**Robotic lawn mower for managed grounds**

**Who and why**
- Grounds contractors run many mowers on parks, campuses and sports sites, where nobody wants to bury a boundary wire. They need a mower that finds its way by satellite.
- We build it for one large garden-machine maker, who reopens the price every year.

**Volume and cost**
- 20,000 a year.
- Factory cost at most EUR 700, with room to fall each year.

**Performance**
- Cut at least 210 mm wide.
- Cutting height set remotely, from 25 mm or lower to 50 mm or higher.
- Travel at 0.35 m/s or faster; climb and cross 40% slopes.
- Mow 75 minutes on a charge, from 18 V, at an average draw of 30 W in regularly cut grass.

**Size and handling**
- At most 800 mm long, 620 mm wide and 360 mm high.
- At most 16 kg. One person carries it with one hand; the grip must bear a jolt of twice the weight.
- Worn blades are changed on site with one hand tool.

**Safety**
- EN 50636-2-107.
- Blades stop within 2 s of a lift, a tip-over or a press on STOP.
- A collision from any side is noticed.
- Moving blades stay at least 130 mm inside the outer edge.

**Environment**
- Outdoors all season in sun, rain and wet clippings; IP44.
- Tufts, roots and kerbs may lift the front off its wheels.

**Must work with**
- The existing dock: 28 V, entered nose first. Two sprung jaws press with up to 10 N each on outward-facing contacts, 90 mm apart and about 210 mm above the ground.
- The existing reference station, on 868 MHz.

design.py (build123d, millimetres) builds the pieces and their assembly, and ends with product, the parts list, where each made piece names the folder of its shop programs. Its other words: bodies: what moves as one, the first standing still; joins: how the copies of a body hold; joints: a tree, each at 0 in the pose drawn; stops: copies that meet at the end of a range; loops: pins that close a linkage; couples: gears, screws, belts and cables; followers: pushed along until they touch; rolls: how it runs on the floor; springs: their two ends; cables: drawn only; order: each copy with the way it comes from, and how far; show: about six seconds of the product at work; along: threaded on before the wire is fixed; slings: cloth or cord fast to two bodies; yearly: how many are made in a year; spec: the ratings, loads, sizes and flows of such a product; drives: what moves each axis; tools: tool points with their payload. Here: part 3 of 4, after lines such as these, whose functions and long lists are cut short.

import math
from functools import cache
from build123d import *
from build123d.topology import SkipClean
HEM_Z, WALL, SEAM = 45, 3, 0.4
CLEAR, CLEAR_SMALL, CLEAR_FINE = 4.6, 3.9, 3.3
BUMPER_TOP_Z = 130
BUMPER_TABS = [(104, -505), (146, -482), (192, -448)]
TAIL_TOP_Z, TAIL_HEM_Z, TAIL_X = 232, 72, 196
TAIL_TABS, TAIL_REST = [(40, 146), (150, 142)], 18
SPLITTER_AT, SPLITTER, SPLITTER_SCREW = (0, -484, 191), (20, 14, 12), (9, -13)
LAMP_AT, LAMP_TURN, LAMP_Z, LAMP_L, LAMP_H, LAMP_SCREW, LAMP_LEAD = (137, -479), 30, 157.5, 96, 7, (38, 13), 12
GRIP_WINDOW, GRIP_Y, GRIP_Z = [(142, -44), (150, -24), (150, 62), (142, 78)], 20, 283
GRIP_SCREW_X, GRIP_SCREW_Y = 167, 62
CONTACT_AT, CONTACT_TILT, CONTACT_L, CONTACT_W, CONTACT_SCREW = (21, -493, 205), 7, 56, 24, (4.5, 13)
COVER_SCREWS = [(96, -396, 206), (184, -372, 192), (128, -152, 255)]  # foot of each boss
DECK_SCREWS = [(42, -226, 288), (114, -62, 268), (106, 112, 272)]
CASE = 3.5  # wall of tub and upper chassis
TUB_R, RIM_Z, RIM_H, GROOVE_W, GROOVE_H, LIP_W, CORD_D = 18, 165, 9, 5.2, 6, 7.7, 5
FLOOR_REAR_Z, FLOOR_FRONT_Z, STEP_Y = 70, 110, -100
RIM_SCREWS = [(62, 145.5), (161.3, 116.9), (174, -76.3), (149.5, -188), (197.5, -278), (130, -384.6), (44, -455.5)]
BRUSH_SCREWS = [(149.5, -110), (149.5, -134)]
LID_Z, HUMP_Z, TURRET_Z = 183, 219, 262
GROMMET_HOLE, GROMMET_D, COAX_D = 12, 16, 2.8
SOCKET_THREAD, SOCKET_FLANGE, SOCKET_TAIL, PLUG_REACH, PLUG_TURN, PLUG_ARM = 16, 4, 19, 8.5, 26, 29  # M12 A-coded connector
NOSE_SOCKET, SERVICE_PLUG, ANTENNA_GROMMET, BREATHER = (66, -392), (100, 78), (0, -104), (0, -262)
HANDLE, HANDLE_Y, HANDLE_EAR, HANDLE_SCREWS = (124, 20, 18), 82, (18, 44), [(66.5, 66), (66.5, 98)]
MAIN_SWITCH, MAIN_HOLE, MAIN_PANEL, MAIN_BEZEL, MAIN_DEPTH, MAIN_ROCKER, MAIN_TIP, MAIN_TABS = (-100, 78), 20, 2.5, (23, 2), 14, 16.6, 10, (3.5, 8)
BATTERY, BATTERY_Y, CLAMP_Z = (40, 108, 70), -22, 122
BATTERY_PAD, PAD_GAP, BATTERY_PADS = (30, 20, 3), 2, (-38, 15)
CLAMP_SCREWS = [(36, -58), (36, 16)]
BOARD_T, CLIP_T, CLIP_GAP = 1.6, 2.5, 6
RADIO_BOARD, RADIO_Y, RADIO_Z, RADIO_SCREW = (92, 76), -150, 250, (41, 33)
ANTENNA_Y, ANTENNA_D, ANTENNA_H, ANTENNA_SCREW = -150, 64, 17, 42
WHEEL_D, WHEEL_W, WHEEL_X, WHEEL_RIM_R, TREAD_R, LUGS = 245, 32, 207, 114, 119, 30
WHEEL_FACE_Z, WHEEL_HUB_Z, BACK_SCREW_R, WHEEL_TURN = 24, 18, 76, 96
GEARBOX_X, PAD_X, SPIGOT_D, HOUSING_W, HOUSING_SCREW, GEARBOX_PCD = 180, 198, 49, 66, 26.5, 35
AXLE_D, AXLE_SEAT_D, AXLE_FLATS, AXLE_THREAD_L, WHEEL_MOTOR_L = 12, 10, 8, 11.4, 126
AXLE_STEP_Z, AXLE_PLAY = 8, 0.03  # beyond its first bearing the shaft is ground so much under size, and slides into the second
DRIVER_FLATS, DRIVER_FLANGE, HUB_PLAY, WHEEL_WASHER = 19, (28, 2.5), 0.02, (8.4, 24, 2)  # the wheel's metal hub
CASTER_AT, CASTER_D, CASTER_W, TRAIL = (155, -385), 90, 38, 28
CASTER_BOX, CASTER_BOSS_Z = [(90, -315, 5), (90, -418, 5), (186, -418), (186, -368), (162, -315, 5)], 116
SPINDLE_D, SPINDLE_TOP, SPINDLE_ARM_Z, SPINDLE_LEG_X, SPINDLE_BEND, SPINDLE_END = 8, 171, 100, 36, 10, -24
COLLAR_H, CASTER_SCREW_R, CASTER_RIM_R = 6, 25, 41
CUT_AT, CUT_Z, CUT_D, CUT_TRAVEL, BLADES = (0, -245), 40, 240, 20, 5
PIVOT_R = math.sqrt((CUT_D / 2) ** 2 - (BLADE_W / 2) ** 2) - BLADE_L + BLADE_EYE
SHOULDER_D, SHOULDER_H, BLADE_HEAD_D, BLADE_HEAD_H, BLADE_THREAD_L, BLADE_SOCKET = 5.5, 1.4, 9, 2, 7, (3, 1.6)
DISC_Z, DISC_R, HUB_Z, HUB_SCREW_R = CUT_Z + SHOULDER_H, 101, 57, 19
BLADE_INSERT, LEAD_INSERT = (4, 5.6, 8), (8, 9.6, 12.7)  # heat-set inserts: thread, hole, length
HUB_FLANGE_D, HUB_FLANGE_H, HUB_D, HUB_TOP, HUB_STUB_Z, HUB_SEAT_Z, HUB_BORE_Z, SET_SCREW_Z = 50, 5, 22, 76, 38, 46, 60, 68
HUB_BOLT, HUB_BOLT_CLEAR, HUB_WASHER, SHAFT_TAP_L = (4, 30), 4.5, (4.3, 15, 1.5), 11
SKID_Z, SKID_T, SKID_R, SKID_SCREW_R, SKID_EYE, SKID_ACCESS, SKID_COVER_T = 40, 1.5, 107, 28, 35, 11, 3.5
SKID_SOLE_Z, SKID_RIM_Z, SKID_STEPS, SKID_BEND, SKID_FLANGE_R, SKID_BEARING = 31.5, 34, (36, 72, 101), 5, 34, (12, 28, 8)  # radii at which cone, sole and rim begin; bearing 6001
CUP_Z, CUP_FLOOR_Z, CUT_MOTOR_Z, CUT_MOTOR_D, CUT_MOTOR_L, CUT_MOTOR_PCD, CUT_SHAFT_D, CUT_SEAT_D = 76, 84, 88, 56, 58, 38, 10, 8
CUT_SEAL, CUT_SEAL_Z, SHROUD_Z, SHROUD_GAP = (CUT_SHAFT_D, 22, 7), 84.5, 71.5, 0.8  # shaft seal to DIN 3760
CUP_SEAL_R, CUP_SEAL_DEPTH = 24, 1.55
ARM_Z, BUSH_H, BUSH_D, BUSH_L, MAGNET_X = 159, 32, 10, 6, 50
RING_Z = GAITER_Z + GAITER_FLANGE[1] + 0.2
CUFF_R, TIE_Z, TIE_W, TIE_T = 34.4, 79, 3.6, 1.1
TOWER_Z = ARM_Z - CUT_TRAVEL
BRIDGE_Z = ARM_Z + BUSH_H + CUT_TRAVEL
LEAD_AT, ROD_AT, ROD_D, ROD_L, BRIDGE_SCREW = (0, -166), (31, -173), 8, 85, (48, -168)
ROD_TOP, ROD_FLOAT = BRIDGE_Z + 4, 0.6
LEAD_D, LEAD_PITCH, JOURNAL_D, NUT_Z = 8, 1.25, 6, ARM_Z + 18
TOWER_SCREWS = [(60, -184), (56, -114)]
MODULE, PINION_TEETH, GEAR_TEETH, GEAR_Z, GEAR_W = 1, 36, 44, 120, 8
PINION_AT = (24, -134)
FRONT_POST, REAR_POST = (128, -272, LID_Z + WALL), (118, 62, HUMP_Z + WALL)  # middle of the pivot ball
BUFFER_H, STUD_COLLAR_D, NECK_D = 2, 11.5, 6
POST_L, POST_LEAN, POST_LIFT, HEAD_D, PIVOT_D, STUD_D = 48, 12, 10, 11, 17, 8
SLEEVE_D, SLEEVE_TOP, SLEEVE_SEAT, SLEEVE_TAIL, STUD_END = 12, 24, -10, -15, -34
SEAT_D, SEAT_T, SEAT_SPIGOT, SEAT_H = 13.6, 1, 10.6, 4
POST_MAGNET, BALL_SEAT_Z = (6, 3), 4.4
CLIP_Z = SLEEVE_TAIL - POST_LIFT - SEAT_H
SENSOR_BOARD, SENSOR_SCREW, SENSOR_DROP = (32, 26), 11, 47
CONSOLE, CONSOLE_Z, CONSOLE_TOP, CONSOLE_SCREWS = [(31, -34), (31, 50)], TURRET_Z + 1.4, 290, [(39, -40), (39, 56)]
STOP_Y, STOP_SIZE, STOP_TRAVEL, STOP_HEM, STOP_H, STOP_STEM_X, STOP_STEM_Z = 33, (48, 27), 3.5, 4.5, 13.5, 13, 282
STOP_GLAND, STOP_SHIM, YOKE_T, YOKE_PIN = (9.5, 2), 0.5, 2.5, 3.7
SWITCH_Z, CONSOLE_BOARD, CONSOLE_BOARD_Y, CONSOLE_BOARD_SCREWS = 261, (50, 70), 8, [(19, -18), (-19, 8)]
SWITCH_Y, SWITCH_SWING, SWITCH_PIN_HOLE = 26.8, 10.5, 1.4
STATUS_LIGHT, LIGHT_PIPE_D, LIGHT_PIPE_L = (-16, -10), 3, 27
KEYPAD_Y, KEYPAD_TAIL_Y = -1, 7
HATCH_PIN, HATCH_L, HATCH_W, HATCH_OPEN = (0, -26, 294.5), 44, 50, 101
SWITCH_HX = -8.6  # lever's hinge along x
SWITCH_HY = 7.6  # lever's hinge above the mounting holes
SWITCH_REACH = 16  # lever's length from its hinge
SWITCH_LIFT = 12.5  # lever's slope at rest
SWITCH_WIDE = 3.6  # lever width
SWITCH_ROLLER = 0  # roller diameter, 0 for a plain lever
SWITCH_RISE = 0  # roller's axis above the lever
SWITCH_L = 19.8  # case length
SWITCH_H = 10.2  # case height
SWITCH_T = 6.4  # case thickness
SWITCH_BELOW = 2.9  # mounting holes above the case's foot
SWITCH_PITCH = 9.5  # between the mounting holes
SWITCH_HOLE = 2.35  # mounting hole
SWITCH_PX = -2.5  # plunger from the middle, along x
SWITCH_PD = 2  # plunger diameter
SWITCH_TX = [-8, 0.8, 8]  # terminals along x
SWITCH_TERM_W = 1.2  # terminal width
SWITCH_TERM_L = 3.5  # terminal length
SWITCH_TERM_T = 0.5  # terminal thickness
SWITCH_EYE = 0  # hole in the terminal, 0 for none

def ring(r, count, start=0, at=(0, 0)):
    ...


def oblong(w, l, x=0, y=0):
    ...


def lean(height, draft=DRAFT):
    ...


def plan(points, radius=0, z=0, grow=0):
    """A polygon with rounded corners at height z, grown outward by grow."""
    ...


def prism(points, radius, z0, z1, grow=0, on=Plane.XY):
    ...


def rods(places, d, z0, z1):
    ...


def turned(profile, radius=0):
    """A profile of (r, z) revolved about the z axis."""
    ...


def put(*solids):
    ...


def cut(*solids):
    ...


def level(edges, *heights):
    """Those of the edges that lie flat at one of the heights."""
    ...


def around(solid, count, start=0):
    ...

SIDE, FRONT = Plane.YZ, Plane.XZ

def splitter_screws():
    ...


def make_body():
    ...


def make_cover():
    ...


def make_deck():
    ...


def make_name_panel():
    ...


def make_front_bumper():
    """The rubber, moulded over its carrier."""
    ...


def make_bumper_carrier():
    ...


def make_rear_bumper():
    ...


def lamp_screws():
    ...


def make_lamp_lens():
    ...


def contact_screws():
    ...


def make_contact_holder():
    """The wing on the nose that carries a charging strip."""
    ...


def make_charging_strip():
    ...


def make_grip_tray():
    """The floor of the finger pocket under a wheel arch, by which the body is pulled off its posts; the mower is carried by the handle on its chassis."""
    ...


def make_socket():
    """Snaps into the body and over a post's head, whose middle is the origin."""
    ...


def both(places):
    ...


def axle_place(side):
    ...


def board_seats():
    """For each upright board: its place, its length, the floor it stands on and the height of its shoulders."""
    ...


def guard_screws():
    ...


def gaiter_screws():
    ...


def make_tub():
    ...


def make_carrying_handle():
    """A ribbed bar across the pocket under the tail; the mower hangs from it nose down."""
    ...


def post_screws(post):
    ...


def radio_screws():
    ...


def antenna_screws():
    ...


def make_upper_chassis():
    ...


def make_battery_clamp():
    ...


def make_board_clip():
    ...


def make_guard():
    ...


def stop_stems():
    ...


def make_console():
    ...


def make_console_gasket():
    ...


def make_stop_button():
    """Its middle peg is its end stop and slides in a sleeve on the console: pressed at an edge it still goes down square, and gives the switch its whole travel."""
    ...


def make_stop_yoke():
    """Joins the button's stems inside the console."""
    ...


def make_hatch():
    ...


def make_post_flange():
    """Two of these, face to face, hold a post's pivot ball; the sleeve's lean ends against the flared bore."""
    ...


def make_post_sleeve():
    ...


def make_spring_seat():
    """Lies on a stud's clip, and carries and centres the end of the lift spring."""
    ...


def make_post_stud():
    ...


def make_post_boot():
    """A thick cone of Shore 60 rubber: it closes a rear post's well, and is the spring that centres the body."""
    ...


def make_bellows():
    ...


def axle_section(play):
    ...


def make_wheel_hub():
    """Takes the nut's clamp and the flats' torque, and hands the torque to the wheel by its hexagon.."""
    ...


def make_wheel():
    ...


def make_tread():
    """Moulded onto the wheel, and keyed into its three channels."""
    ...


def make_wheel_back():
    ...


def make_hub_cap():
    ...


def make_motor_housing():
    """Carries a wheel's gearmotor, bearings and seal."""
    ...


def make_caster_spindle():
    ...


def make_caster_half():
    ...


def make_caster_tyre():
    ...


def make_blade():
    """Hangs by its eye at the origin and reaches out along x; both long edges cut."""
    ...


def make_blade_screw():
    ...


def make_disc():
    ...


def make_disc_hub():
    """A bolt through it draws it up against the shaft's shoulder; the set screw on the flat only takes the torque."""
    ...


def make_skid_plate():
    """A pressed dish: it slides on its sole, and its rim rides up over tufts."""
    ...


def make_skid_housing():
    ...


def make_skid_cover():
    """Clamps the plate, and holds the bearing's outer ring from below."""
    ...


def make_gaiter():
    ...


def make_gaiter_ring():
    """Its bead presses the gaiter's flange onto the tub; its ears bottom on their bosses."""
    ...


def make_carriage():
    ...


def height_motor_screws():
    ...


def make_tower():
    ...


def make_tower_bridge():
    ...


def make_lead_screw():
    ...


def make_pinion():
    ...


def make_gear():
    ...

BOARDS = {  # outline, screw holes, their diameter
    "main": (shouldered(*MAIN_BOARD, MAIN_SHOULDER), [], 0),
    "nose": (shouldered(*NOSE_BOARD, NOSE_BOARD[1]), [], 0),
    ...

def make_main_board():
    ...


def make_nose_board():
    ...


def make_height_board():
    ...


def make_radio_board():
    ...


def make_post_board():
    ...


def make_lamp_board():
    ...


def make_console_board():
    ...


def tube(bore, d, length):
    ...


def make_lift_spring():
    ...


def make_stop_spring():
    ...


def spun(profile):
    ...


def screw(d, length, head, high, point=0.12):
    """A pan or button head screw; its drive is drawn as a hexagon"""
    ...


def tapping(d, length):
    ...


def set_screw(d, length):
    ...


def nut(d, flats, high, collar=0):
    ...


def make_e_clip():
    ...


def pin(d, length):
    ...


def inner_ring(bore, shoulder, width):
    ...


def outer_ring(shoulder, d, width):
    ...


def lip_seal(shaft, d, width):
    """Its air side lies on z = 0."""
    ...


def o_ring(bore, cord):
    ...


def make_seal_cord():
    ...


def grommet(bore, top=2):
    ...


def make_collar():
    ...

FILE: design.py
def threaded_insert(d, hole, length):
    """Drawn at the size of its hole, without the knurl that melts into the wall"""
    return spun([(d / 2, 0), (hole / 2, 0), (hole / 2, -length), (d / 2, -length)])


def push_on(shaft):
    r = shaft / 2
    return spun([(r - 0.1, 0), (r + 2, 0), (r + 3.5, 0.8), (r + 3.5, 1.3), (r + 2, 0.5), (r - 0.1, 1.5)])


def make_nose_socket():
    """The flange lies on z = 0 and the plug comes from +z."""
    r = SOCKET_THREAD / 2
    with BuildPart() as socket:
        put(turned([(0, -15), (r, -15), (r, 0), (10, 0), (10, SOCKET_FLANGE), (6, SOCKET_FLANGE), (6, -5), (4.2, -5), (4.2, 3.5), (0, 3.5)]), rods(ring(2.75, 4, 45), 1.4, -SOCKET_TAIL, -14))
    return socket.part


def make_nose_plug():
    """Its ring's front end lies on z = 0; the cable leaves along x."""
    arm = Plane((0, 0, PLUG_TURN), z_dir=(1, 0, 0))
    with BuildPart() as plug:
        put(turned([(4.35, 0), (6, 0), (6, PLUG_REACH), (10, PLUG_REACH), (10, 14), (9.5, 14), (9.5, PLUG_TURN + 9.5, 6), (0, PLUG_TURN + 9.5), (0, 9), (4.35, 9)]))
        put(Solid.make_cylinder(9, PLUG_ARM - 10, arm), Solid.make_cylinder(8.4, PLUG_ARM, arm))
    return plug.part


def make_splitter():
    """Parts the plug's lead into those of the lamps and the charging strips, and takes its pull."""
    (w, l, h), (x, y) = SPLITTER, SPLITTER_SCREW
    with BuildPart() as splitter:
        put(prism(oblong(w, l), 3, -h, 0), prism(oblong(2 * x + 11, 13, 0, y + 1), 4, -2.5, 0))
        cut(rods([(s * x, y) for s in (1, -1)], CLEAR_SMALL, -3, 0))
    return splitter.part


def make_gaiter_tie():
    r = CUFF_R - 0.1
    with BuildPart() as tie:
        put(turned([(r, 0), (r + TIE_T, 0), (r + TIE_T, TIE_W), (r, TIE_W)]), prism(oblong(4.4, 6, r + 3.2), 0.8, -0.8, TIE_W + 0.8))
    return tie.part


def make_battery_pad():
    with BuildPart() as pad:
        Box(*BATTERY_PAD, align=(Align.CENTER, Align.CENTER, Align.MIN))
    return pad.part


def make_wheel_motor():
    """The gearbox's face on z = 0, the motor and its Hall sensors behind it."""
    with BuildPart() as motor:
        put(turned([(6.03, 1.7), (10.1, 1.7), (10.45, 1.3), (10.45, 0), (21, 0), (21, -50), (20.4, -50), (20.4, -52), (20.9, -52), (20.9, 10 - WHEEL_MOTOR_L, 1.5), (18, 10 - WHEEL_MOTOR_L), (18, -WHEEL_MOTOR_L, 2), (0, -WHEEL_MOTOR_L), (0, -8), (6.03, -8)]))
        cut(rods(ring(GEARBOX_PCD / 2, 4, 45), 3, -6, 0))
    return motor.part


def make_wheel_shaft():
    seat = WHEEL_X - GEARBOX_X
    end, slide_r = seat + WHEEL_HUB_Z + AXLE_THREAD_L, (AXLE_D - AXLE_PLAY) / 2
    with BuildPart() as shaft:
        put(turned([(0, -7.9), (AXLE_D / 2, -7.9), (AXLE_D / 2, AXLE_STEP_Z), (slide_r, AXLE_STEP_Z + 1), (slide_r, seat), (0, seat)]))
        extrude(axle_section(0).moved(Pos(0, 0, seat)), amount=WHEEL_HUB_Z - 1)
        put(turned([(0, seat + 10), (3.99, seat + 10), (3.99, end - 0.6), (3.4, end), (0, end)]))
    return shaft.part


def make_cutting_motor():
    r, bore = CUT_MOTOR_D / 2, CUT_SHAFT_D / 2 + 0.03
    with BuildPart() as motor:
        put(turned([(bore, -3), (8, -3), (8, 0), (r, 0), (r, CUT_MOTOR_L, 2), (12, CUT_MOTOR_L), (10, CUT_MOTOR_L + 5), (bore, CUT_MOTOR_L + 5)]))
        cut(rods(ring(CUT_MOTOR_PCD / 2, 4, 45), 4, 0, 6))
    return motor.part


def make_cutting_shaft():
    end, shoulder, seat, r, tap = HUB_BORE_Z - CUT_MOTOR_Z, HUB_TOP - CUT_MOTOR_Z, CUT_SEAT_D / 2 - 0.01, CUT_SHAFT_D / 2, HUB_BOLT[0] / 2
    with BuildPart() as shaft:
        put(turned([(0, end + SHAFT_TAP_L), (tap, end + SHAFT_TAP_L), (tap, end), (seat - 0.5, end), (seat, end + 0.5), (seat, shoulder), (r - 0.15, shoulder), (r, shoulder + 0.5), (r, CUT_MOTOR_L + 9), (0, CUT_MOTOR_L + 9)]))
        cut(prism(oblong(8, 2, 0, -4.5), 0, end + 4, end + 12))  # the flat is closed at both ends
    return shaft.part


HEIGHT_D = 37  # gearbox diameter
HEIGHT_GEARS = 22  # gearbox length
HEIGHT_CAN = 34.5  # motor diameter
HEIGHT_CAN_L = 30.8  # motor length behind the gearbox
HEIGHT_OFF = 7  # shaft from the gearbox's middle
HEIGHT_SHAFT = 6  # shaft diameter
HEIGHT_FLAT = 5.5  # shaft over its flat
HEIGHT_SHAFT_L = 21  # shaft's end from the front
HEIGHT_FLAT_L = 12  # length of the flat
HEIGHT_BOSS = 12  # boss round the shaft, diameter
HEIGHT_BOSS_H = 6  # boss height
HEIGHT_RING = 31  # circle of the six M3 threads, diameter


def make_height_motor():
    end = -HEIGHT_GEARS - HEIGHT_CAN_L
    top = Align.CENTER, Align.CENTER, Align.MAX
    with BuildPart() as motor:
        with Locations((0, -HEIGHT_OFF, 0)):
            Cylinder(HEIGHT_D / 2, 3, align=top)  # front plate
            Cylinder(HEIGHT_D / 2 - 0.3, HEIGHT_GEARS, align=top)
            with Locations((0, 0, 1 - HEIGHT_GEARS)):
                Cylinder(HEIGHT_D / 2, 1, align=top)
            with Locations((0, 0, -HEIGHT_GEARS)):
                Cylinder(HEIGHT_CAN / 2, HEIGHT_CAN_L, align=top)
            with PolarLocations(HEIGHT_RING / 2, 6, 30):
                Cylinder(1.5, 6, mode=Mode.SUBTRACT)
        fillet(motor.edges().filter_by(GeomType.CIRCLE).group_by(Axis.Z)[0], 2)
        Cylinder(HEIGHT_BOSS / 2, HEIGHT_BOSS_H, align=(Align.CENTER, Align.CENTER, Align.MIN))
        Cylinder(HEIGHT_SHAFT / 2 + 0.03, 2 * HEIGHT_BOSS_H, mode=Mode.SUBTRACT)
        with Locations((0, -HEIGHT_OFF, end)):
            Cylinder(5, 2.5, align=top)  # rear bearing
        with Locations((-11, -HEIGHT_OFF, end), (11, -HEIGHT_OFF, end)):
            Box(0.5, 3, 6, align=top)  # terminals
    return motor.part


def make_height_shaft():
    with BuildPart() as shaft:
        with Locations((0, 0, -HEIGHT_BOSS_H + 0.1)):
            Cylinder(HEIGHT_SHAFT / 2, HEIGHT_SHAFT_L + HEIGHT_BOSS_H - 0.1, align=(Align.CENTER, Align.CENTER, Align.MIN))
        chamfer(shaft.edges().group_by(Axis.Z)[-1], 0.5)
        with Locations((0, HEIGHT_FLAT - HEIGHT_SHAFT / 2, HEIGHT_SHAFT_L - HEIGHT_FLAT_L)):
            Box(HEIGHT_SHAFT, HEIGHT_SHAFT, HEIGHT_FLAT_L, align=(Align.CENTER, Align.MIN, Align.MIN), mode=Mode.SUBTRACT)
    return shaft.part


def make_battery():
    with BuildPart() as pack:
        extrude(plan(oblong(*BATTERY[:2]), 6), amount=BATTERY[2])
        fillet(level(pack.edges(), 0, BATTERY[2]), 3)
    return pack.part


def make_antenna():
    with BuildPart() as antenna:
        put(turned([(0, 0), (ANTENNA_D / 2, 0), (ANTENNA_D / 2 - 1, ANTENNA_H, 6), (0, ANTENNA_H)]), prism(oblong(2 * ANTENNA_SCREW + 12, 14), 6, 0, 2.5))
        cut(rods([(s * ANTENNA_SCREW, 0) for s in (1, -1)], CLEAR_SMALL, 0, 3))
    return antenna.part


def make_wheel_brush():
    """About the middle between its screws; the tufts point to +y and just reach the tread. Each is drawn as a rod"""
    pitch, reach = BRUSH_SCREWS[0][1] - BRUSH_SCREWS[1][1], WHEEL_X - BRUSH_SCREWS[0][0]
    with BuildPart() as brush:
        put(prism(oblong(12, pitch + 12), 5, 0, 2.5), prism(oblong(reach + WHEEL_W - 5, 10, (reach + WHEEL_W + 5) / 2, -8), 2, 0, 9))
        put([Solid.make_cylinder(2, 12.5, Plane((reach + 4 + 6 * k, -3.5, 4.5), z_dir=(0, 1, 0))) for k in range(5)])
        cut(rods([(0, s * pitch / 2) for s in (1, -1)], CLEAR, 0, 3))
    return brush.part


def make_keypad():
    with BuildPart() as pad:
        put(prism(oblong(40, 26), 3, 0, 0.6), rods([(x, 0) for x in (-12, 0, 12)], 8, 0, 1.1))
        cut(rods([(STATUS_LIGHT[0], STATUS_LIGHT[1] - KEYPAD_Y)], 4.4, 0, 1))
    return pad.part


def make_light_pipe():
    r = LIGHT_PIPE_D / 2
    return spun([(0, -LIGHT_PIPE_L), (r - 0.3, -LIGHT_PIPE_L), (r, 0.3 - LIGHT_PIPE_L), (r, 0), (2, 0), (2, 0.8, 0.5), (0, 0.8)])

def make_switch_case():
    top = SWITCH_H - SWITCH_BELOW
    with BuildPart() as case:
        with Locations((0, top - SWITCH_H / 2, SWITCH_T / 2)):
            Box(SWITCH_L, SWITCH_H, SWITCH_T)
        chamfer(case.edges().filter_by(Axis.Z), 0.4)
        with Locations((-SWITCH_PITCH / 2, 0, SWITCH_T / 2), (SWITCH_PITCH / 2, 0, SWITCH_T / 2)):
            Cylinder(SWITCH_HOLE / 2, SWITCH_T, mode=Mode.SUBTRACT)
        with Locations((SWITCH_PX, top - 1.4, SWITCH_T / 2)):
            Box(SWITCH_PD + 0.9, 2.8, SWITCH_PD + 0.1, mode=Mode.SUBTRACT)  # the plunger's guide
        with Locations((SWITCH_HX, SWITCH_HY, SWITCH_T / 2)):
            Cylinder(0.65, SWITCH_WIDE + 0.2, mode=Mode.SUBTRACT)  # groove for the lever's hinge
        with BuildSketch(Plane.XY.offset(SWITCH_T - 1.2)):
            with Locations((0, top - SWITCH_H / 2)):
                Rectangle(SWITCH_L, SWITCH_H)
                Rectangle(SWITCH_L - 0.4, SWITCH_H - 0.4, mode=Mode.SUBTRACT)
        extrude(amount=0.15, mode=Mode.SUBTRACT)  # joint of case and cover
    return case.part


def make_switch_lever():
    under = (SWITCH_PX - SWITCH_HX) * math.tan(math.radians(SWITCH_LIFT)) + SWITCH_HY  # the lever's height over the plunger
    foot = SWITCH_H - SWITCH_BELOW - 1
    with BuildPart() as lever:
        with Locations(Location((SWITCH_HX, SWITCH_HY, SWITCH_T / 2), (0, 0, SWITCH_LIFT))):
            Cylinder(0.6, SWITCH_WIDE)  # rolled end, the hinge
            with Locations((SWITCH_REACH / 2, 0, 0)):
                Box(SWITCH_REACH, 0.3, SWITCH_WIDE)
            if SWITCH_ROLLER:
                with Locations((SWITCH_REACH, SWITCH_RISE / 2 + 0.3, SWITCH_WIDE / 2 - 0.15), (SWITCH_REACH, SWITCH_RISE / 2 + 0.3, 0.15 - SWITCH_WIDE / 2)):
                    Box(2, SWITCH_RISE + 0.9, 0.3)  # ears
                with Locations((SWITCH_REACH, SWITCH_RISE, 0)):
                    Cylinder(SWITCH_ROLLER / 2, SWITCH_WIDE - 0.6)
                    Cylinder(0.6, SWITCH_WIDE + 0.4)
        with Locations(Location((SWITCH_PX, (under - 0.1 + foot) / 2, SWITCH_T / 2), (90, 0, 0))):
            Cylinder(SWITCH_PD / 2, under - 0.1 - foot)  # the plunger, which follows the lever
    return lever.part


def make_switch_terminals():
    with BuildPart() as tabs:
        with Locations(*[(x, -SWITCH_BELOW - SWITCH_TERM_L / 2, SWITCH_T / 2) for x in SWITCH_TX]):
            Box(SWITCH_TERM_T, SWITCH_TERM_L, SWITCH_TERM_W)
        if SWITCH_EYE:
            with Locations(*[Location((x, -SWITCH_BELOW - SWITCH_TERM_L + 2.2, SWITCH_T / 2), (0, 90, 0)) for x in SWITCH_TX]):
                Cylinder(SWITCH_EYE / 2, 2, mode=Mode.SUBTRACT)
    return tabs.part


def make_main_switch():
    """The panel's front lies on z = 0, and the rocker faces +z."""
    r, (d, lip), (pitch, length) = MAIN_HOLE / 2 - 0.15, MAIN_BEZEL, MAIN_TABS
    wing = [(r - 1, -0.8), (r + 0.15, -0.8), (r + 0.15, -MAIN_PANEL), (r + 0.9, -MAIN_PANEL - 0.1), (r - 0.2, 1 - MAIN_DEPTH), (r - 1, 1 - MAIN_DEPTH)]
    with BuildPart() as switch:
        put(turned([(0, -MAIN_DEPTH), (r, -MAIN_DEPTH), (r, 0), (d / 2, 0), (d / 2, lip, 1), (0, lip)]), around(prism(wing, 0, -1.5, 1.5, 0, FRONT), 2))
        put([prism(oblong(4.8, 0.8, 0, s * pitch), 0, -MAIN_DEPTH - length, 1 - MAIN_DEPTH) for s in (1, -1)])
        Sphere(MAIN_ROCKER / 2 + 0.2, mode=Mode.SUBTRACT)
    return switch.part


def make_main_rocker():
    r, lip = MAIN_ROCKER / 2, MAIN_BEZEL[1]
    top = lip + lean(r + 1, MAIN_TIP)
    with BuildPart() as rocker:
        Sphere(r)
        cut(prism([(-r - 1, top), (0, lip), (r + 1, top), (r + 1, r + 1), (-r - 1, r + 1)], 0, -r - 1, r + 1, 0, SIDE), prism(oblong(3 * r, 3 * r), 0, -r - 1, -r / 2))
    return rocker.part


# ---- Places
FLIP = Rot(180, 0, 0)
SIDES = (1, -1)  # left, right
AXLES = [axle_place(s) * Pos(0, 0, GEARBOX_X) for s in SIDES]
WHEELS = [axle_place(s) * Pos(0, 0, WHEEL_X) * Rot(0, 0, WHEEL_TURN) for s in SIDES]
CASTERS = [Pos(p) for p in both([CASTER_AT])]
ROLLERS = [c * Pos(0, TRAIL, CASTER_D / 2) * Rot(0, 90, 0) for c in CASTERS]
SWIVEL_BEARINGS = [c * Pos(0, 0, z) for z in (CASTER_BOSS_Z, RIM_Z - 7) for c in CASTERS]
ROLLER_BEARINGS = [r * Pos(0, 0, z) for r in ROLLERS for z in (CASTER_W / 2 - 7, -CASTER_W / 2)]
COLLARS = [c * Pos(0, 0, CASTER_BOSS_Z - COLLAR_H) for c in CASTERS] + [r * Pos(0, 0, CASTER_W / 2 + COLLAR_H) * FLIP for r in ROLLERS]
AXLE_BEARINGS = [a * Pos(0, 0, z) for a in AXLES for z in (2, 14)]
CUTTER = Pos(CUT_AT)
PIVOTS = [CUTTER * Rot(0, 0, k * 360 / BLADES) * Pos(PIVOT_R, 0, CUT_Z) for k in range(BLADES)]
POST_AT = both([REAR_POST]) + both([FRONT_POST])
POSTS = [Pos(p) for p in POST_AT]
POST_BOARDS = [Location((x, y, z - SENSOR_DROP - BOARD_T), (0, 0, 180 * (y > 0))) for x, y, z in POST_AT]
NOSE = Pos(*NOSE_SOCKET, FLOOR_FRONT_Z) * FLIP * Rot(0, 0, 90)
NOSE_PLUG = NOSE * Pos(0, 0, SOCKET_FLANGE - PLUG_REACH)
RADIO = Pos(0, RADIO_Y, RADIO_Z) * FLIP
MAIN_SEAT = Pos(*MAIN_SWITCH, FLOOR_REAR_Z) * FLIP
SWITCH_SEAT = Location(Plane((-SWITCH_T / 2, SWITCH_Y, SWITCH_Z + SWITCH_BELOW), x_dir=(0, 1, 0), z_dir=(1, 0, 0)))
CONSOLE_SEAT = Pos(0, CONSOLE_BOARD_Y, SWITCH_Z - BOARD_T)
LAMPS = [Pos(s * LAMP_AT[0], LAMP_AT[1], LAMP_Z) * Rot(0, 0, s * LAMP_TURN) for s in SIDES]
CONTACTS = [Pos(s * CONTACT_AT[0], *CONTACT_AT[1:]) * Rot(CONTACT_TILT, 0, 0) * Rot(0, 0, 90 - 90 * s) for s in SIDES]
GRIPS = [Pos(0, GRIP_Y, GRIP_Z) * Rot(0, 0, 90 - 90 * s) for s in SIDES]
UPRIGHTS = [place * Pos(0, 0, floor + CASE) * Rot(0, 0, turn) * Pos(0, BOARD_T / 2) * Rot(90, 0, 0) for (place, _, floor, _), turn in zip(board_seats(), (0, 180, 0))]
CLIPS = [place * Rot(0, 0, turn) * Pos(length / 2 + CLIP_GAP, 0, floor + CASE + shoulder) for place, length, floor, shoulder in board_seats() for turn in (0, 180)]
MESH_TURN = math.degrees(math.atan2(PINION_AT[1] - LEAD_AT[1], PINION_AT[0] - LEAD_AT[0]))
GEAR_TURN = MESH_TURN + 180 / GEAR_TEETH + (MESH_TURN % (360 / PINION_TEETH)) * PINION_TEETH / GEAR_TEETH  # a gap faces the pinion's tooth


def downward(places, z):
    return [Pos(p[0], p[1], z) for p in places]


def upward(places, z):
    return [Pos(p[0], p[1], z) * FLIP for p in places]


if __name__ == "__main__":
    screw_4x16, screw_4x13, screw_35x13, screw_35x9, screw_3x13, screw_3x9 = tapping(4.2, 16), tapping(4.2, 13), tapping(3.5, 13), tapping(3.5, 9.5), tapping(2.9, 13), tapping(2.9, 9.5)
    m3x8, m3x6, m4x8, hub_bolt = screw(3, 8, 5.6, 2.4), screw(3, 6, 5.6, 2.4), screw(4, 8, 8, 3.1), screw(*HUB_BOLT, 7.6, 2.2)
    inner_608, outer_608, inner_6801, outer_6801 = inner_ring(8, 12.5, 7), outer_ring(12.5, 22, 7), inner_ring(12, 14.9, 5), outer_ring(14.9, 21, 5)
    wheel, tread, wheel_back, hub_cap, housing = make_wheel(), make_tread(), make_wheel_back(), make_hub_cap(), make_motor_housing()
    wheel_motor, wheel_shaft, shaft_seal, housing_ring, wheel_nut, brush = make_wheel_motor(), make_wheel_shaft(), lip_seal(AXLE_D - AXLE_PLAY, 24, 7), o_ring(SPIGOT_D, 2), nut(8, 13, 6.8, 2.4), make_wheel_brush()
    spindle, caster_half, tyre, collar, retainer = make_caster_spindle(), make_caster_half(), make_caster_tyre(), make_collar(), push_on(SPINDLE_D)
    flange, sleeve, stud, boot, bellows, socket, e_clip = make_post_flange(), make_post_sleeve(), make_post_stud(), make_post_boot(), make_bellows(), make_socket(), make_e_clip()
    blade, blade_screw, clip, lens, holder, strip, tray = make_blade(), make_blade_screw(), make_board_clip(), make_lamp_lens(), make_contact_holder(), make_charging_strip(), make_grip_tray()
    post_board, lamp_board, lift_spring, stop_spring, magnet, rod = make_post_board(), make_lamp_board(), make_lift_spring(), make_stop_spring(), tube(0, *POST_MAGNET), pin(ROD_D, ROD_L)
    insert, buffer, washer_8, shim = threaded_insert(*BLADE_INSERT), tube(STUD_D - 0.2, 12, BUFFER_H), tube(*WHEEL_WASHER), tube(8, 14, STOP_SHIM)
    wheel_hub, spring_seat = make_wheel_hub(), make_spring_seat()
    swivel_spacer, grub_screw, bush, stem_ring, pad = tube(8.2, 12, RIM_Z - CASTER_BOSS_Z - 14), set_screw(3, 4), tube(ROD_D + 0.1, BUSH_D, BUSH_L), o_ring(7, 1.5), make_battery_pad()
    assembly = Compound(children=[
        Location((0, 0, 0)) * make_tub(),  # Tub-1
        Location((0, 0, 0)) * make_upper_chassis(),  # Upper chassis-1
        Location((0, 0, RIM_Z - GROOVE_H + CORD_D / 2)) * make_seal_cord(),  # Seal cord-1
        *[p * screw_4x16 for p in downward(both(RIM_SCREWS), RIM_Z + WALL)],  # Rim screw
        NOSE * make_nose_socket(),  # Nose socket-1
        NOSE * Pos(0, 0, -CASE) * FLIP * nut(SOCKET_THREAD, 19, 3),  # Socket nut-1
        NOSE_PLUG * make_nose_plug(),  # Nose plug-1
        Location((*ANTENNA_GROMMET, TURRET_Z)) * grommet(COAX_D),  # Antenna grommet-1
        Location((*SERVICE_PLUG, FLOOR_REAR_Z), (180, 0, 0)) * grommet(0),  # Service plug-1
        MAIN_SEAT * make_main_switch(),  # Main switch-1
        MAIN_SEAT * Rot(-MAIN_TIP, 0, 0) * make_main_rocker(),  # Main rocker-1
        Location((0, 0, 0)) * make_carrying_handle(),  # Carrying handle-1
        *[p * screw_4x16 for p in upward(both(HANDLE_SCREWS), FLOOR_REAR_Z - CASE)],  # Handle screw
        Location((*BREATHER, HUMP_Z)) * grommet(3, 5),  # Breather-1
        Location((0, BATTERY_Y, FLOOR_REAR_Z + CASE)) * make_battery(),  # Battery-1
        *[Pos(0, BATTERY_Y + y, FLOOR_REAR_Z + CASE + BATTERY[2]) * pad for y in BATTERY_PADS],  # Battery pad
        Location((0, 0, 0)) * make_battery_clamp(),  # Battery clamp-1
        *[p * screw_4x13 for p in downward(both(CLAMP_SCREWS), CLAMP_Z + WALL)],  # Clamp screw
        UPRIGHTS[0] * make_main_board(),  # Main board-1
        UPRIGHTS[1] * make_nose_board(),  # Nose board-1
        UPRIGHTS[2] * make_height_board(),  # Height board-1
        *[p * clip for p in CLIPS],  # Board clip
        *[p * Pos(0, 0, CLIP_T) * screw_4x13 for p in CLIPS],  # Clip screw
        RADIO * make_radio_board(),  # Radio board-1
        *[p * screw_3x9 for p in upward(radio_screws(), RADIO_Z - BOARD_T)],  # Radio screw
        Location((0, ANTENNA_Y, TURRET_Z)) * make_antenna(),  # Antenna-1
        *[p * screw_35x9 for p in downward(antenna_screws(), TURRET_Z + 2.5)],  # Antenna screw
        *[a * housing for a in AXLES],  # Motor housing
        *[a * wheel_motor for a in AXLES],  # Wheel motor
        *[a * Rot(0, 0, WHEEL_TURN) * wheel_shaft for a in AXLES],  # Wheel shaft
        *[a * p * m3x8 for a in AXLES for p in downward(ring(GEARBOX_PCD / 2, 4, 45), 3.5)],  # Gearbox screw
        *[p * inner_6801 for p in AXLE_BEARINGS],  # Axle bearing inner
        *[p * outer_6801 for p in AXLE_BEARINGS],  # Axle bearing outer
        *[a * Pos(0, 0, WHEEL_X - GEARBOX_X - 1) * FLIP * shaft_seal for a in AXLES],  # Shaft seal
        *[a * Pos(0, 0, PAD_X - GEARBOX_X - 1.35) * housing_ring for a in AXLES],  # Housing O-ring
        *[a * p * screw_4x13 for a in AXLES for p in downward(oblong(2 * HOUSING_SCREW, 2 * HOUSING_SCREW), PAD_X - GEARBOX_X + 3.5)],  # Housing screw
        *[w * wheel for w in WHEELS],  # Wheel
        *[w * wheel_hub for w in WHEELS],  # Wheel hub
        *[w * tread for w in WHEELS],  # Tread
        *[w * wheel_back for w in WHEELS],  # Wheel back
        *[w * p * screw_4x13 for w in WHEELS for p in upward(ring(BACK_SCREW_R, 3, 30), 0)],  # Wheel back screw
        *[w * Pos(0, 0, WHEEL_HUB_Z) * washer_8 for w in WHEELS],  # Wheel washer
        *[w * Pos(0, 0, WHEEL_HUB_Z + WHEEL_WASHER[2]) * wheel_nut for w in WHEELS],  # Wheel nut
        *[w * hub_cap for w in WHEELS],  # Hub cap
        *[Pos(s * BRUSH_SCREWS[0][0], (BRUSH_SCREWS[0][1] + BRUSH_SCREWS[1][1]) / 2, RIM_Z + WALL) * brush for s in SIDES[:1]],  # Left brush
        *[Pos(s * BRUSH_SCREWS[0][0], (BRUSH_SCREWS[0][1] + BRUSH_SCREWS[1][1]) / 2, RIM_Z + WALL) * mirror(brush, Plane.YZ) for s in SIDES[1:]],  # Right brush
        *[p * screw_4x16 for p in downward(both(BRUSH_SCREWS), RIM_Z + WALL + 2.5)],  # Brush screw
        *[c * spindle for c in CASTERS],  # Caster spindle
        *[p * inner_608 for p in SWIVEL_BEARINGS],  # Swivel bearing inner
        *[p * outer_608 for p in SWIVEL_BEARINGS],  # Swivel bearing outer
        *[c * Pos(0, 0, CASTER_BOSS_Z + 7) * swivel_spacer for c in CASTERS],  # Swivel spacer
        *[p * collar for p in COLLARS],  # Collar
        *[p * Location((0, -8, 2.5), (90, 0, 0)) * grub_screw for p in COLLARS],  # Collar screw
        *[c * Pos(0, 0, RIM_Z) * retainer for c in CASTERS],  # Swivel retainer
        *[r * turn * caster_half for r in ROLLERS for turn in (Rot(0, 0, 0), FLIP * Rot(0, 0, 60))],  # Caster half
        *[r * tyre for r in ROLLERS],  # Caster tyre
        *[r * p * screw_35x13 for r in ROLLERS for p in downward(ring(CASTER_SCREW_R, 3, 60), 2.5)],  # Caster screw
        *[p * inner_608 for p in ROLLER_BEARINGS],  # Caster bearing inner
        *[p * outer_608 for p in ROLLER_BEARINGS],  # Caster bearing outer
        *[r * Pos(0, 0, -CASTER_W / 2) * FLIP * retainer for r in ROLLERS],  # Caster retainer
        Location((0, 0, 0)) * make_tower(),  # Tower-1
        *[p * screw_4x13 for p in downward(both(TOWER_SCREWS), TOWER_Z)],  # Tower screw
        Location((0, 0, 0)) * make_tower_bridge(),  # Tower bridge-1
        *[p * screw_4x13 for p in downward(both([BRIDGE_SCREW]), BRIDGE_Z + WALL)],  # Bridge screw
        *[p * rod for p in downward(both([ROD_AT]), ROD_TOP - ROD_L)],  # Guide rod
        Location((*PINION_AT, TOWER_Z), (180, 0, 0)) * make_height_motor(),  # Height motor-1
        Location((*PINION_AT, TOWER_Z), (180, 0, 0)) * make_height_shaft(),  # Height motor shaft-1
        *[p * m3x6 for p in upward(height_motor_screws(), TOWER_Z - WALL - 0.6)],  # Height motor screw
        Location((*PINION_AT, GEAR_Z)) * make_pinion(),  # Pinion-1
        Location((*PINION_AT, GEAR_Z), (180, 0, 0)) * push_on(HEIGHT_SHAFT),  # Pinion retainer-1
        Location((*LEAD_AT, GEAR_Z), (0, 0, GEAR_TURN)) * make_gear(),  # Gear-1
        Location(LEAD_AT) * make_lead_screw(),  # Lead screw-1
        Location((0, 0, 0)) * make_carriage(),  # Carriage-1
        Location((*LEAD_AT, NUT_Z)) * threaded_insert(*LEAD_INSERT),  # Lead nut-1
        *[p * bush for z in (ARM_Z, ARM_Z + BUSH_H - BUSH_L) for p in downward(both([ROD_AT]), z)],  # Guide bush
        Location((MAGNET_X, CUT_AT[1], ARM_Z + 4)) * tube(0, 5, 2),  # Height magnet-1
        CUTTER * make_gaiter(),  # Gaiter-1
        CUTTER * Pos(0, 0, TIE_Z) * make_gaiter_tie(),  # Gaiter tie-1
        CUTTER * make_gaiter_ring(),  # Gaiter ring-1
        *[p * screw_35x13 for p in downward(gaiter_screws(), RING_Z + WALL)],  # Gaiter screw
        CUTTER * Pos(0, 0, CUT_SEAL_Z - CUT_SEAL[2]) * lip_seal(*CUT_SEAL),  # Spindle seal-1
        CUTTER * Pos(0, 0, CUT_MOTOR_Z - CUP_SEAL_DEPTH / 2) * o_ring(2 * CUP_SEAL_R - 2, 2),  # Cup O-ring-1
        CUTTER * Pos(0, 0, CUT_MOTOR_Z) * make_cutting_motor(),  # Cutting motor-1
        CUTTER * Pos(0, 0, CUT_MOTOR_Z) * make_cutting_shaft(),  # Cutting shaft-1
        *[p * m4x8 for p in upward(ring(CUT_MOTOR_PCD / 2, 4, 45, CUT_AT), CUP_FLOOR_Z)],  # Cutting motor screw
        CUTTER * make_disc_hub(),  # Disc hub-1
        CUTTER * Location((0, -11.5, SET_SCREW_Z), (90, 0, 0)) * set_screw(5, 8),  # Set screw-1
        CUTTER * make_disc(),  # Disc-1
        *[p * m4x8 for p in upward(ring(HUB_SCREW_R, 3, 0, CUT_AT), HUB_Z - WALL)],  # Disc screw
        *[p * Pos(0, 0, SHOULDER_H) * FLIP * insert for p in PIVOTS],  # Blade insert
        *[p * blade for p in PIVOTS],  # Blade
        *[p * blade_screw for p in PIVOTS],  # Blade screw
        CUTTER * Pos(0, 0, HUB_STUB_Z) * inner_ring(SKID_BEARING[0], 17, SKID_BEARING[2]),  # Skid bearing inner-1
        CUTTER * Pos(0, 0, HUB_STUB_Z) * outer_ring(17, *SKID_BEARING[1:]),  # Skid bearing outer-1
        CUTTER * Pos(0, 0, HUB_STUB_Z - HUB_WASHER[2]) * tube(*HUB_WASHER),  # Skid washer-1
        CUTTER * Pos(0, 0, HUB_STUB_Z - HUB_WASHER[2]) * FLIP * hub_bolt,  # Skid bolt-1
        CUTTER * make_skid_housing(),  # Skid housing-1
        CUTTER * make_skid_plate(),  # Skid plate-1
        CUTTER * make_skid_cover(),  # Skid cover-1
        *[p * screw_35x13 for p in upward(ring(SKID_SCREW_R, 3, 0, CUT_AT), SKID_Z - SKID_COVER_T)],  # Skid screw
        CUTTER * make_guard(),  # Guard-1
        *[p * screw_4x13 for p in upward(guard_screws(), FLOOR_FRONT_Z - WALL)],  # Guard screw
        *[p * turn * flange for turn in (Rot(0, 180, 0), Rot(0, 0, 0)) for p in POSTS],  # Post flange
        *[p * q * screw_35x13 for p in POSTS for q in downward(post_screws((0, 0)), WALL)],  # Flange screw
        *[p * sleeve for p in POSTS],  # Post sleeve
        *[p * stud for p in POSTS],  # Post stud
        *[p * Pos(0, 0, SLEEVE_TOP) * buffer for p in POSTS],  # Stud buffer
        *[p * Pos(0, 0, CLIP_Z - 0.7) * e_clip for p in POSTS],  # Stud clip
        *[p * Pos(0, 0, STUD_END) * magnet for p in POSTS],  # Post magnet
        *[p * Pos(0, 0, CLIP_Z) * spring_seat for p in POSTS],  # Spring seat
        *[p * Pos(0, 0, CLIP_Z + SEAT_T) * lift_spring for p in POSTS],  # Lift spring
        *[p * boot for p in POSTS[:2]],  # Post boot
        *[p * bellows for p in POSTS[2:]],  # Bellows
        *[p * post_board for p in POST_BOARDS],  # Post board
        *[p * Pos(s * SENSOR_SCREW, 0, -SENSOR_DROP - BOARD_T) * FLIP * screw_3x9 for p in POSTS for s in SIDES],  # Post board screw
        Location((0, 0, 0)) * make_console(),  # Console-1
        Location((0, (CONSOLE[0][1] + CONSOLE[1][1]) / 2, TURRET_Z)) * make_console_gasket(),  # Console gasket-1
        *[p * screw_35x13 for p in downward(both(CONSOLE_SCREWS), CONSOLE_Z + WALL)],  # Console screw
        CONSOLE_SEAT * make_console_board(),  # Console board-1
        *[p * screw_35x9 for p in upward(CONSOLE_BOARD_SCREWS, SWITCH_Z - BOARD_T)],  # Console board screw
        SWITCH_SEAT * make_switch_case(),  # Stop switch-1
        SWITCH_SEAT * make_switch_lever(),  # Switch plunger-1
        SWITCH_SEAT * make_switch_terminals(),  # Switch terminals-1
        Location((0, 0, 0)) * make_stop_button(),  # Stop button-1
        *[p * stem_ring for p in downward(stop_stems(), CONSOLE_TOP - STOP_GLAND[1] + 0.75)],  # Stem O-ring
        *[p * shim for p in downward(stop_stems(), CONSOLE_TOP)],  # Spring shim
        *[p * stop_spring for p in downward(stop_stems(), CONSOLE_TOP + STOP_SHIM)],  # Stop spring
        Location((0, STOP_Y, 0)) * make_stop_yoke(),  # Stop yoke-1
        *[p * screw_35x13 for p in upward(stop_stems(), STOP_STEM_Z - YOKE_T)],  # Stop screw
        Location((*STATUS_LIGHT, CONSOLE_TOP)) * make_light_pipe(),  # Light pipe-1
        Location((0, KEYPAD_Y, CONSOLE_TOP)) * make_keypad(),  # Keypad-1
        Location((0, 0, 0)) * make_hatch(),  # Hatch-1
        Location((-20, *HATCH_PIN[1:]), (0, 90, 0)) * pin(3, 40),  # Hatch pin-1
        Location((0, 0, 0)) * make_body(),  # Body-1
        *[p * Pos(0, 0, POST_L) * socket for p in POSTS],  # Socket
        Location((0, 0, 0)) * make_cover(),  # Top cover-1
        *[Pos(x, y, z - 2.5) * FLIP * screw_35x13 for x, y, z in both(COVER_SCREWS)],  # Cover screw
        Location((0, 0, 0)) * make_deck(),  # Deck-1
        *[Pos(x, y, z - 2.5) * FLIP * screw_35x13 for x, y, z in both(DECK_SCREWS)],  # Deck screw
        Location((0, 0, 0)) * make_name_panel(),  # Name panel-1
        Location((0, 0, 0)) * make_front_bumper(),  # Front bumper-1
        Location((0, 0, 0)) * make_bumper_carrier(),  # Bumper carrier-1
        *[p * screw_35x13 for p in upward(both(BUMPER_TABS), BUMPER_TOP_Z - WALL)],  # Bumper screw
        Location((0, 0, 0)) * make_rear_bumper(),  # Rear bumper-1
        *[p * screw_35x13 for p in upward(both(TAIL_TABS), TAIL_TOP_Z - WALL)],  # Rear bumper screw
        *[p * lamp_board for p in LAMPS],  # Lamp board
        *[p * lens for p in LAMPS],  # Lamp lens
        *[p * q * screw_3x13 for p in LAMPS for q in downward(lamp_screws(), LAMP_H)],  # Lamp screw
        *[p * strip for p in CONTACTS],  # Charging strip
        *[p * holder for p in CONTACTS],  # Contact holder
        *[p * q * screw_3x9 for p in CONTACTS for q in upward(contact_screws(), -2.5)],  # Contact screw
        Location(SPLITTER_AT) * make_splitter(),  # Splitter-1
        *[p * screw_35x13 for p in upward(splitter_screws(), SPLITTER_AT[2] - 2.5)],  # Splitter screw
        *[p * tray for p in GRIPS],  # Grip tray
        *[p * Pos(GRIP_SCREW_X, s * GRIP_SCREW_Y) * FLIP * screw_35x13 for p in GRIPS for s in SIDES],  # Grip screw
    ])


def copies(name, *numbers):
    """Copies by number; one number n alone means 1 to n."""
    return [f"{name}-{k}" for k in (range(1, numbers[0] + 1) if len(numbers) == 1 else numbers)]


def made(name, material, finish, **more):
    return {name: {"folder": name.lower().replace(" ", "_"), "material": material, "finish": finish, **more}}


def bought(what, *names, **more):
    return {name: {"bought": what, **more} for name in names}


def thread(male, d, pitch, a, b):
    return {"male": male, "d": d, "pitch": pitch, "from": list(a), "to": list(b)}


def step(names, way, travel, **more):
    return {"put": [names] if isinstance(names, str) else names, "from": way, "travel": travel, **more}


def group(name, first, *steps):
    return {"group": name, "steps": [{"put": [first] if isinstance(first, str) else first}, *steps]}


def overmoulded(name):
    return {"put": [name], "in_place": "poured"}  # injected round its insert


def bearing(name, k):
    return [f"{name} bearing inner-{k}", f"{name} bearing outer-{k}"]


def hinge(name, on, at, axis, **more):
    return {"name": name, "type": "hinge", "on": on, "moves": name, "at": list(at), "axis": axis, **more}


UP, DOWN, X, Y = [0, 0, 1], [0, 0, -1], [1, 0, 0], [0, 1, 0]
GREY, BLACK, ORANGE = "#626366 plastic", "#1c1c1e plastic", "#ff6414 plastic"
CHASSIS, RUBBER, STAINLESS = "#2f3032 plastic", "black rubber", "stainless steel"
PAIR = ((1, "left", 1), (2, "right", -1))
POST_NAMES = ["left rear post", "right rear post", "left front post", "right front post"]
WHEEL_MOTOR = "brushless planetary gear motor 42 mm with Hall sensors, 18 V, 28 W, 75:1, 36 rpm, 5 N m"
CUTTING_MOTOR = "brushless motor 56 mm with Hall sensors, 18 V, 36 W, 2300 rpm, 0.15 N m, 0.06 N m/A, 1.2 ohm, shaft 10 stepped to 8 and tapped M4"
HEIGHT_MOTOR = "gear motor 37 mm, 24 V, 200 rpm, 0.18 N m, with leads and XH plug"
STOP_SWITCH = "subminiature microswitch with lever, 20 x 10, 5 A, PCB"
ROCKER_SWITCH = "round rocker switch, sealed IP65, hole 20, on-off, 16 A"
HEAD_AT = [[x, y, z + POST_L] for x, y, z in POST_AT]
LIFT_NAMES = [name.replace("post", "lift") for name in POST_NAMES]
REAR_DOWN, FRONT_DOWN = dict.fromkeys(LIFT_NAMES[:2], 0), dict.fromkeys(LIFT_NAMES[2:], 0)
SEATED = {**REAR_DOWN, **FRONT_DOWN}  # weight and springs keep the studs down on their buffers
SQUARE = {**SEATED, "left rear post.turn": 0, "body.turn": 0}  # the body shifts 10 each way; that it can also twist a little, or shift while lifted, is left out

pieces = {
    **made("Body", "ASA", GREY), **made("Top cover", "ASA", ORANGE), **made("Deck", "ASA", "#707175 plastic"), **made("Name panel", "ASA", "#56585c plastic"),
    **made("Front bumper", "TPE", "#232325 plastic"), **made("Bumper carrier", "PP", "#232325 plastic"), **made("Rear bumper", "PP", "#3a3b3d plastic"), **made("Grip tray", "ASA", "#3a3b3d plastic"),
    **made("Lamp lens", "PC", "#553f2a plastic"), **made("Contact holder", "ASA", GREY), **made("Charging strip", "phosphor bronze", "nickel"), **made("Socket", "rubber EPDM", RUBBER),
    **made("Tub", "PC-ABS", CHASSIS), **made("Upper chassis", "PC-ABS", CHASSIS), **made("Battery clamp", "PP-GF30", CHASSIS), **made("Board clip", "PA6-GF30", BLACK), **made("Guard", "PP", BLACK),
    **made("Carrying handle", "PP-GF30", CHASSIS), **made("Gaiter ring", "PA6-GF30", BLACK), **made("Spring seat", "acetal (POM)", "white plastic"), **made("Wheel hub", "sintered stainless steel", STAINLESS),
    **made("Console", "ASA", BLACK), **made("Console gasket", "foam", "black foam"), **made("Stop button", "ASA", "#f04a1e plastic"), **made("Stop yoke", "PA6-GF30", BLACK), **made("Hatch", "PC", "#5c6672 plastic"),
    **made("Post flange", "PA6-GF30", BLACK), **made("Post sleeve", "acetal (POM)", BLACK), **made("Post stud", "stainless steel 303", STAINLESS),
    **made("Post boot", "rubber EPDM", RUBBER), **made("Bellows", "rubber EPDM", RUBBER), **made("Lift spring", "stainless steel 304", STAINLESS), **made("Stop spring", "stainless steel 304", STAINLESS),
    **made("Wheel", "PP-GF30", "#c9cacf plastic"), **made("Tread", "TPE", "#1b1b1c plastic"), **made("Wheel back", "PP-GF30", CHASSIS), **made("Hub cap", "ASA", "#2c2d30 plastic"), **made("Motor housing", "PA6-GF30", CHASSIS),
    **made("Caster spindle", "stainless steel 304", STAINLESS), **made("Caster half", "PA6-GF30", CHASSIS), **made("Caster tyre", "TPE", "#1b1b1c plastic"),

    **made("Tower", "PA6-GF30", BLACK), **made("Tower bridge", "PA6-GF30", BLACK), **made("Carriage", "PA6-GF30", BLACK), **made("Gaiter", "rubber EPDM", RUBBER),
    **made("Pinion", "acetal (POM)", "white plastic"), **made("Gear", "PA6", "white plastic"),
    **made("Lead screw", "stainless steel 304", STAINLESS, threads=[thread(True, LEAD_D, LEAD_PITCH, (0, 0, TOWER_Z), (0, 0, BRIDGE_Z - 0.3))]),
    **made("Disc hub", "aluminium 6061-T6", "aluminium"), **made("Disc", "PA6-GF30", BLACK), **made("Blade", "steel C45", "steel"),
    **made("Blade screw", "stainless steel 304", STAINLESS, threads=[thread(True, 4, 0.7, (0, 0, SHOULDER_H + 0.9), (0, 0, SHOULDER_H + BLADE_THREAD_L))]),
    **made("Skid plate", "aluminium 5052-H32", "aluminium"), **made("Skid housing", "PA6-GF30", BLACK), **made("Skid cover", "PA6-GF30", BLACK),
    **{name: piece for kind in BOARDS for name, piece in made(f"{kind.capitalize()} board", "FR4", "green").items()},
    **bought("TAPPING 4.2x16", "Rim screw", "Brush screw", "Handle screw", finish=STAINLESS),
    **bought("TAPPING 4.2x13", "Clamp screw", "Clip screw", "Housing screw", "Wheel back screw", "Tower screw", "Bridge screw", "Guard screw", finish=STAINLESS),
    **bought("TAPPING 3.5x13", "Caster screw", "Skid screw", "Gaiter screw", "Flange screw", "Console screw", "Stop screw", "Grip screw", "Cover screw", "Deck screw", "Bumper screw", "Rear bumper screw", "Splitter screw", finish=STAINLESS),
    **bought("TAPPING 3.5x9.5", "Antenna screw", "Console board screw", finish=STAINLESS),
    **bought("TAPPING 2.9x13", "Lamp screw", finish=STAINLESS), **bought("TAPPING 2.9x9.5", "Radio screw", "Post board screw", "Contact screw", finish=STAINLESS),
    **bought("sealing screw M3 x 8, pan head with an O-ring under it, stainless", "Gearbox screw", material="stainless steel", finish=STAINLESS, grams=0.8, threads=[thread(True, 3, 0.5, (0, 0, 0), (0, 0, -8))]),
    **bought("sealing screw M4 x 8, pan head with an O-ring under it, stainless", "Cutting motor screw", material="stainless steel", finish=STAINLESS, grams=1.6, threads=[thread(True, 4, 0.7, (0, 0, 0), (0, 0, -8))]),
    # Metric screws without a lock nut go in with medium thread locker.
    **bought("ISO7045 M3x6", "Height motor screw"), **bought("ISO7045 M4x8", "Disc screw", finish=STAINLESS),
    **bought("ISO7380 M4x30", "Skid bolt", finish=STAINLESS), **bought("ISO4026 M5x8", "Set screw", finish=STAINLESS), **bought("ISO7040 M8", "Wheel nut", finish=STAINLESS),
    **bought("large washer ISO7093 M8, 24 x 2, stainless", "Wheel washer", material="stainless steel", finish=STAINLESS, grams=6.3),
    **bought("shim ring 8 x 14 x 0.5, stainless, DIN 988", "Spring shim", material="stainless steel", finish=STAINLESS, grams=0.4),
    **bought("large washer M4, 15 x 1.5, stainless", "Skid washer", material="stainless steel", finish=STAINLESS, grams=1.9),
    **{name: {"bought": f"knurled heat-set insert M{d} x {length}, brass, for a {hole} hole", "material": "brass", "finish": "brass", "grams": grams, "threads": [thread(False, d, pitch, (0, 0, 0), (0, 0, -length))]}
       for name, (d, hole, length), pitch, grams in (("Blade insert", BLADE_INSERT, 0.7, 1.1), ("Lead nut", LEAD_INSERT, LEAD_PITCH, 2.9))},
    **bought("DIN6799 6", "Stud clip"), **bought("MAGNET 6x3", "Post magnet"), **bought("MAGNET 5x2", "Height magnet"),
    **bought("ISO2338 8x85", "Guide rod"), **bought("ORING 49x2", "Housing O-ring"), **bought("ORING 46x2", "Cup O-ring"), **bought("ORING 7x1.5", "Stem O-ring"),
    **bought("knurled hinge pin 3 x 40, stainless", "Hatch pin", material="stainless steel", finish=STAINLESS, grams=2.2),  # drawn plain
    # Each bearing is its two rings, with balls and seals left out
    **{f"{use} bearing {part}": {"bought": f"ball bearing {size}-2RS", "material": "bearing steel", "finish": "steel", "grams": grams}
       for size, uses, weights in ((608, ("Swivel", "Caster"), (4, 8)), (6801, ("Axle",), (2, 4)), (6001, ("Skid",), (7, 14))) for use in uses for part, grams in zip(("inner", "outer"), weights)},
    **bought("press-fit light pipe 3 x 27, clear", "Light pipe", material="PC", finish="clear", grams=0.2),
    **bought("rotary shaft seal 12 x 24 x 7, type A, nbr", "Shaft seal", material="rubber NBR", finish=RUBBER, grams=3),
    **bought("rotary shaft seal 10 x 22 x 7, type A, nbr", "Spindle seal", material="rubber NBR", finish=RUBBER, grams=2.8),
    **bought("set collar 8 x 16 x 6 with a bearing face, M3, stainless", "Collar", material="stainless steel", finish=STAINLESS, grams=6, threads=[thread(False, 3, 0.5, (0, -8, 2.5), (0, -4, 2.5))]),
    **bought("ISO4026 M3x4", "Collar screw", finish=STAINLESS),
    **bought("bearing spacer 8.2 x 12 x 35, stainless", "Swivel spacer", material="stainless steel", finish=STAINLESS, grams=17),
    **bought("dry-running polymer sleeve bearing 8 x 10 x 6", "Guide bush", material="acetal (POM)", finish="white plastic", grams=0.25),  # sold 0.15 over size for pressing, drawn as pressed
    **bought("rubber washer 7.8 x 12 x 2", "Stud buffer", material="rubber EPDM", finish=RUBBER, grams=0.15),
    **bought("push-on retainer for an 8 mm shaft, stainless", "Swivel retainer", "Caster retainer", material="stainless steel", finish=STAINLESS, grams=0.6, flexible=True),  # its teeth are drawn as a ring
    **bought("push-on retainer for a 6 mm shaft, stainless", "Pinion retainer", material="stainless steel", finish=STAINLESS, grams=0.4, flexible=True),
    **bought("EPDM foam sealing cord 5 mm, 1.9 m", "Seal cord", material="foam", finish="grey foam", grams=18),  # its ends overlap in the groove; drawn as a closed ring
    **bought("cable tie 3.6 x 290, black, weather resistant, cut off at its head", "Gaiter tie", material="pa66", finish=BLACK, grams=1, flexible=True),
    **bought("self-adhesive foam pad 30 x 20 x 3", "Battery pad", material="foam", finish="black foam", grams=0.3),
    **bought("sealed M12 A panel socket, 4 contacts, 4 A, front mount, IP67, with leads and crimped VH and PH plugs", "Nose socket", material="brass, nickel plated", finish="nickel", grams=21,  # shell, insert and sealing ring as one
             threads=[thread(True, SOCKET_THREAD, 1.5, (0, 0, -15), (0, 0, 0)), thread(False, 12, 1, (0, 0, -5), (0, 0, SOCKET_FLANGE))]),
    **bought("lock nut M16 x 1.5, 19 across flats, 3 high", "Socket nut", material="brass, nickel plated", finish="nickel", grams=2.8, threads=[thread(False, SOCKET_THREAD, 1.5, (0, 0, 0), (0, 0, 3))]),
    **bought("sealed M12 A cable plug, 4 pins, 4 A, angled, IP67", "Nose plug", material="pa66", finish=BLACK, grams=23, threads=[thread(True, 12, 1, (0, 0, 0), (0, 0, PLUG_REACH))]),  # only its ring turns; drawn as one
    **bought("moulded cable splitter, one lead in, two out to insulated 4.8 receptacles and two to sealed JWPF plugs, with screw eyes", "Splitter", material="PVC", finish=BLACK, grams=6),
    **bought("sealing grommet for a 12 mm hole, 2.8 mm lead, 3.5 mm panel", "Antenna grommet", material="rubber EPDM", finish=RUBBER, grams=1.2),
    **bought("rubber grommet, blind, for a 12 mm hole, 3.5 mm panel", "Service plug", material="rubber EPDM", finish=RUBBER, grams=1.3),
    **bought("snap-in membrane vent for a 12 mm hole", "Breather", material="rubber EPDM", finish=RUBBER, grams=2),  # the membrane across its bore is not drawn
    **bought("lithium-ion battery pack 18 V 5 Ah, 5S2P 18650, with protection board, fuse and thermistor", "Battery", material="cells in PVC sleeve", finish="#1565d8 plastic", grams=560),
    **bought("active dual-band GNSS antenna 64 mm, 3.3 V, with coaxial lead", "Antenna", material="ASA and ceramic", finish=BLACK, grams=120),
    **bought("wheel brush, nylon bristle, left", "Left brush", material="PA6", finish=BLACK, grams=12), **bought("wheel brush, nylon bristle, right", "Right brush", material="PA6", finish=BLACK, grams=12),
    **bought("membrane keypad, three keys, self-adhesive, with a four-way FFC tail of 1 mm pitch", "Keypad", material="PET", finish=BLACK, grams=2),
    **bought(STOP_SWITCH, "Stop switch", material="pbt", finish=BLACK, grams=1.3), **bought(STOP_SWITCH, "Switch plunger", material="stainless steel 301", finish=STAINLESS, grams=0.15),
    **bought(STOP_SWITCH, "Switch terminals", material="brass", finish="silver-plated", grams=0.066),
    **bought(ROCKER_SWITCH, "Main switch", material="pa6", finish=BLACK, grams=4.1), **bought(ROCKER_SWITCH, "Main rocker", material="pc", finish=BLACK, grams=1.6),  # its gasket and boot are not drawn
    **bought(WHEEL_MOTOR, "Wheel motor", material="steel", finish="zinc steel", grams=780, threads=[thread(False, 3, 0.5, (x, y, 0), (x, y, -6)) for x, y in ring(GEARBOX_PCD / 2, 4, 45)]),
    **bought(WHEEL_MOTOR, "Wheel shaft", material="stainless steel", finish="steel", grams=48, threads=[thread(True, 8, 1.25, *[(0, 0, WHEEL_X - GEARBOX_X + WHEEL_HUB_Z + z) for z in (-1, AXLE_THREAD_L)])]),
    **bought(CUTTING_MOTOR, "Cutting motor", material="zinc steel", finish="zinc steel", grams=600, threads=[thread(False, 4, 0.7, (x, y, 0), (x, y, 6)) for x, y in ring(CUT_MOTOR_PCD / 2, 4, 45)]),
    **bought(CUTTING_MOTOR, "Cutting shaft", material="stainless steel", finish="steel", grams=54, threads=[thread(False, HUB_BOLT[0], 0.7, *[(0, 0, HUB_BORE_Z - CUT_MOTOR_Z + z) for z in (0, SHAFT_TAP_L)])]),
    **bought(HEIGHT_MOTOR, "Height motor", material="steel", finish="zinc steel", grams=153, threads=[thread(False, 3, 0.5, (x, y, 0), (x, y, -3)) for x, y in ring(HEIGHT_RING / 2, 6, 30, (0, -HEIGHT_OFF))]),
    **bought(HEIGHT_MOTOR, "Height motor shaft", material="steel", finish="steel", grams=7),
}
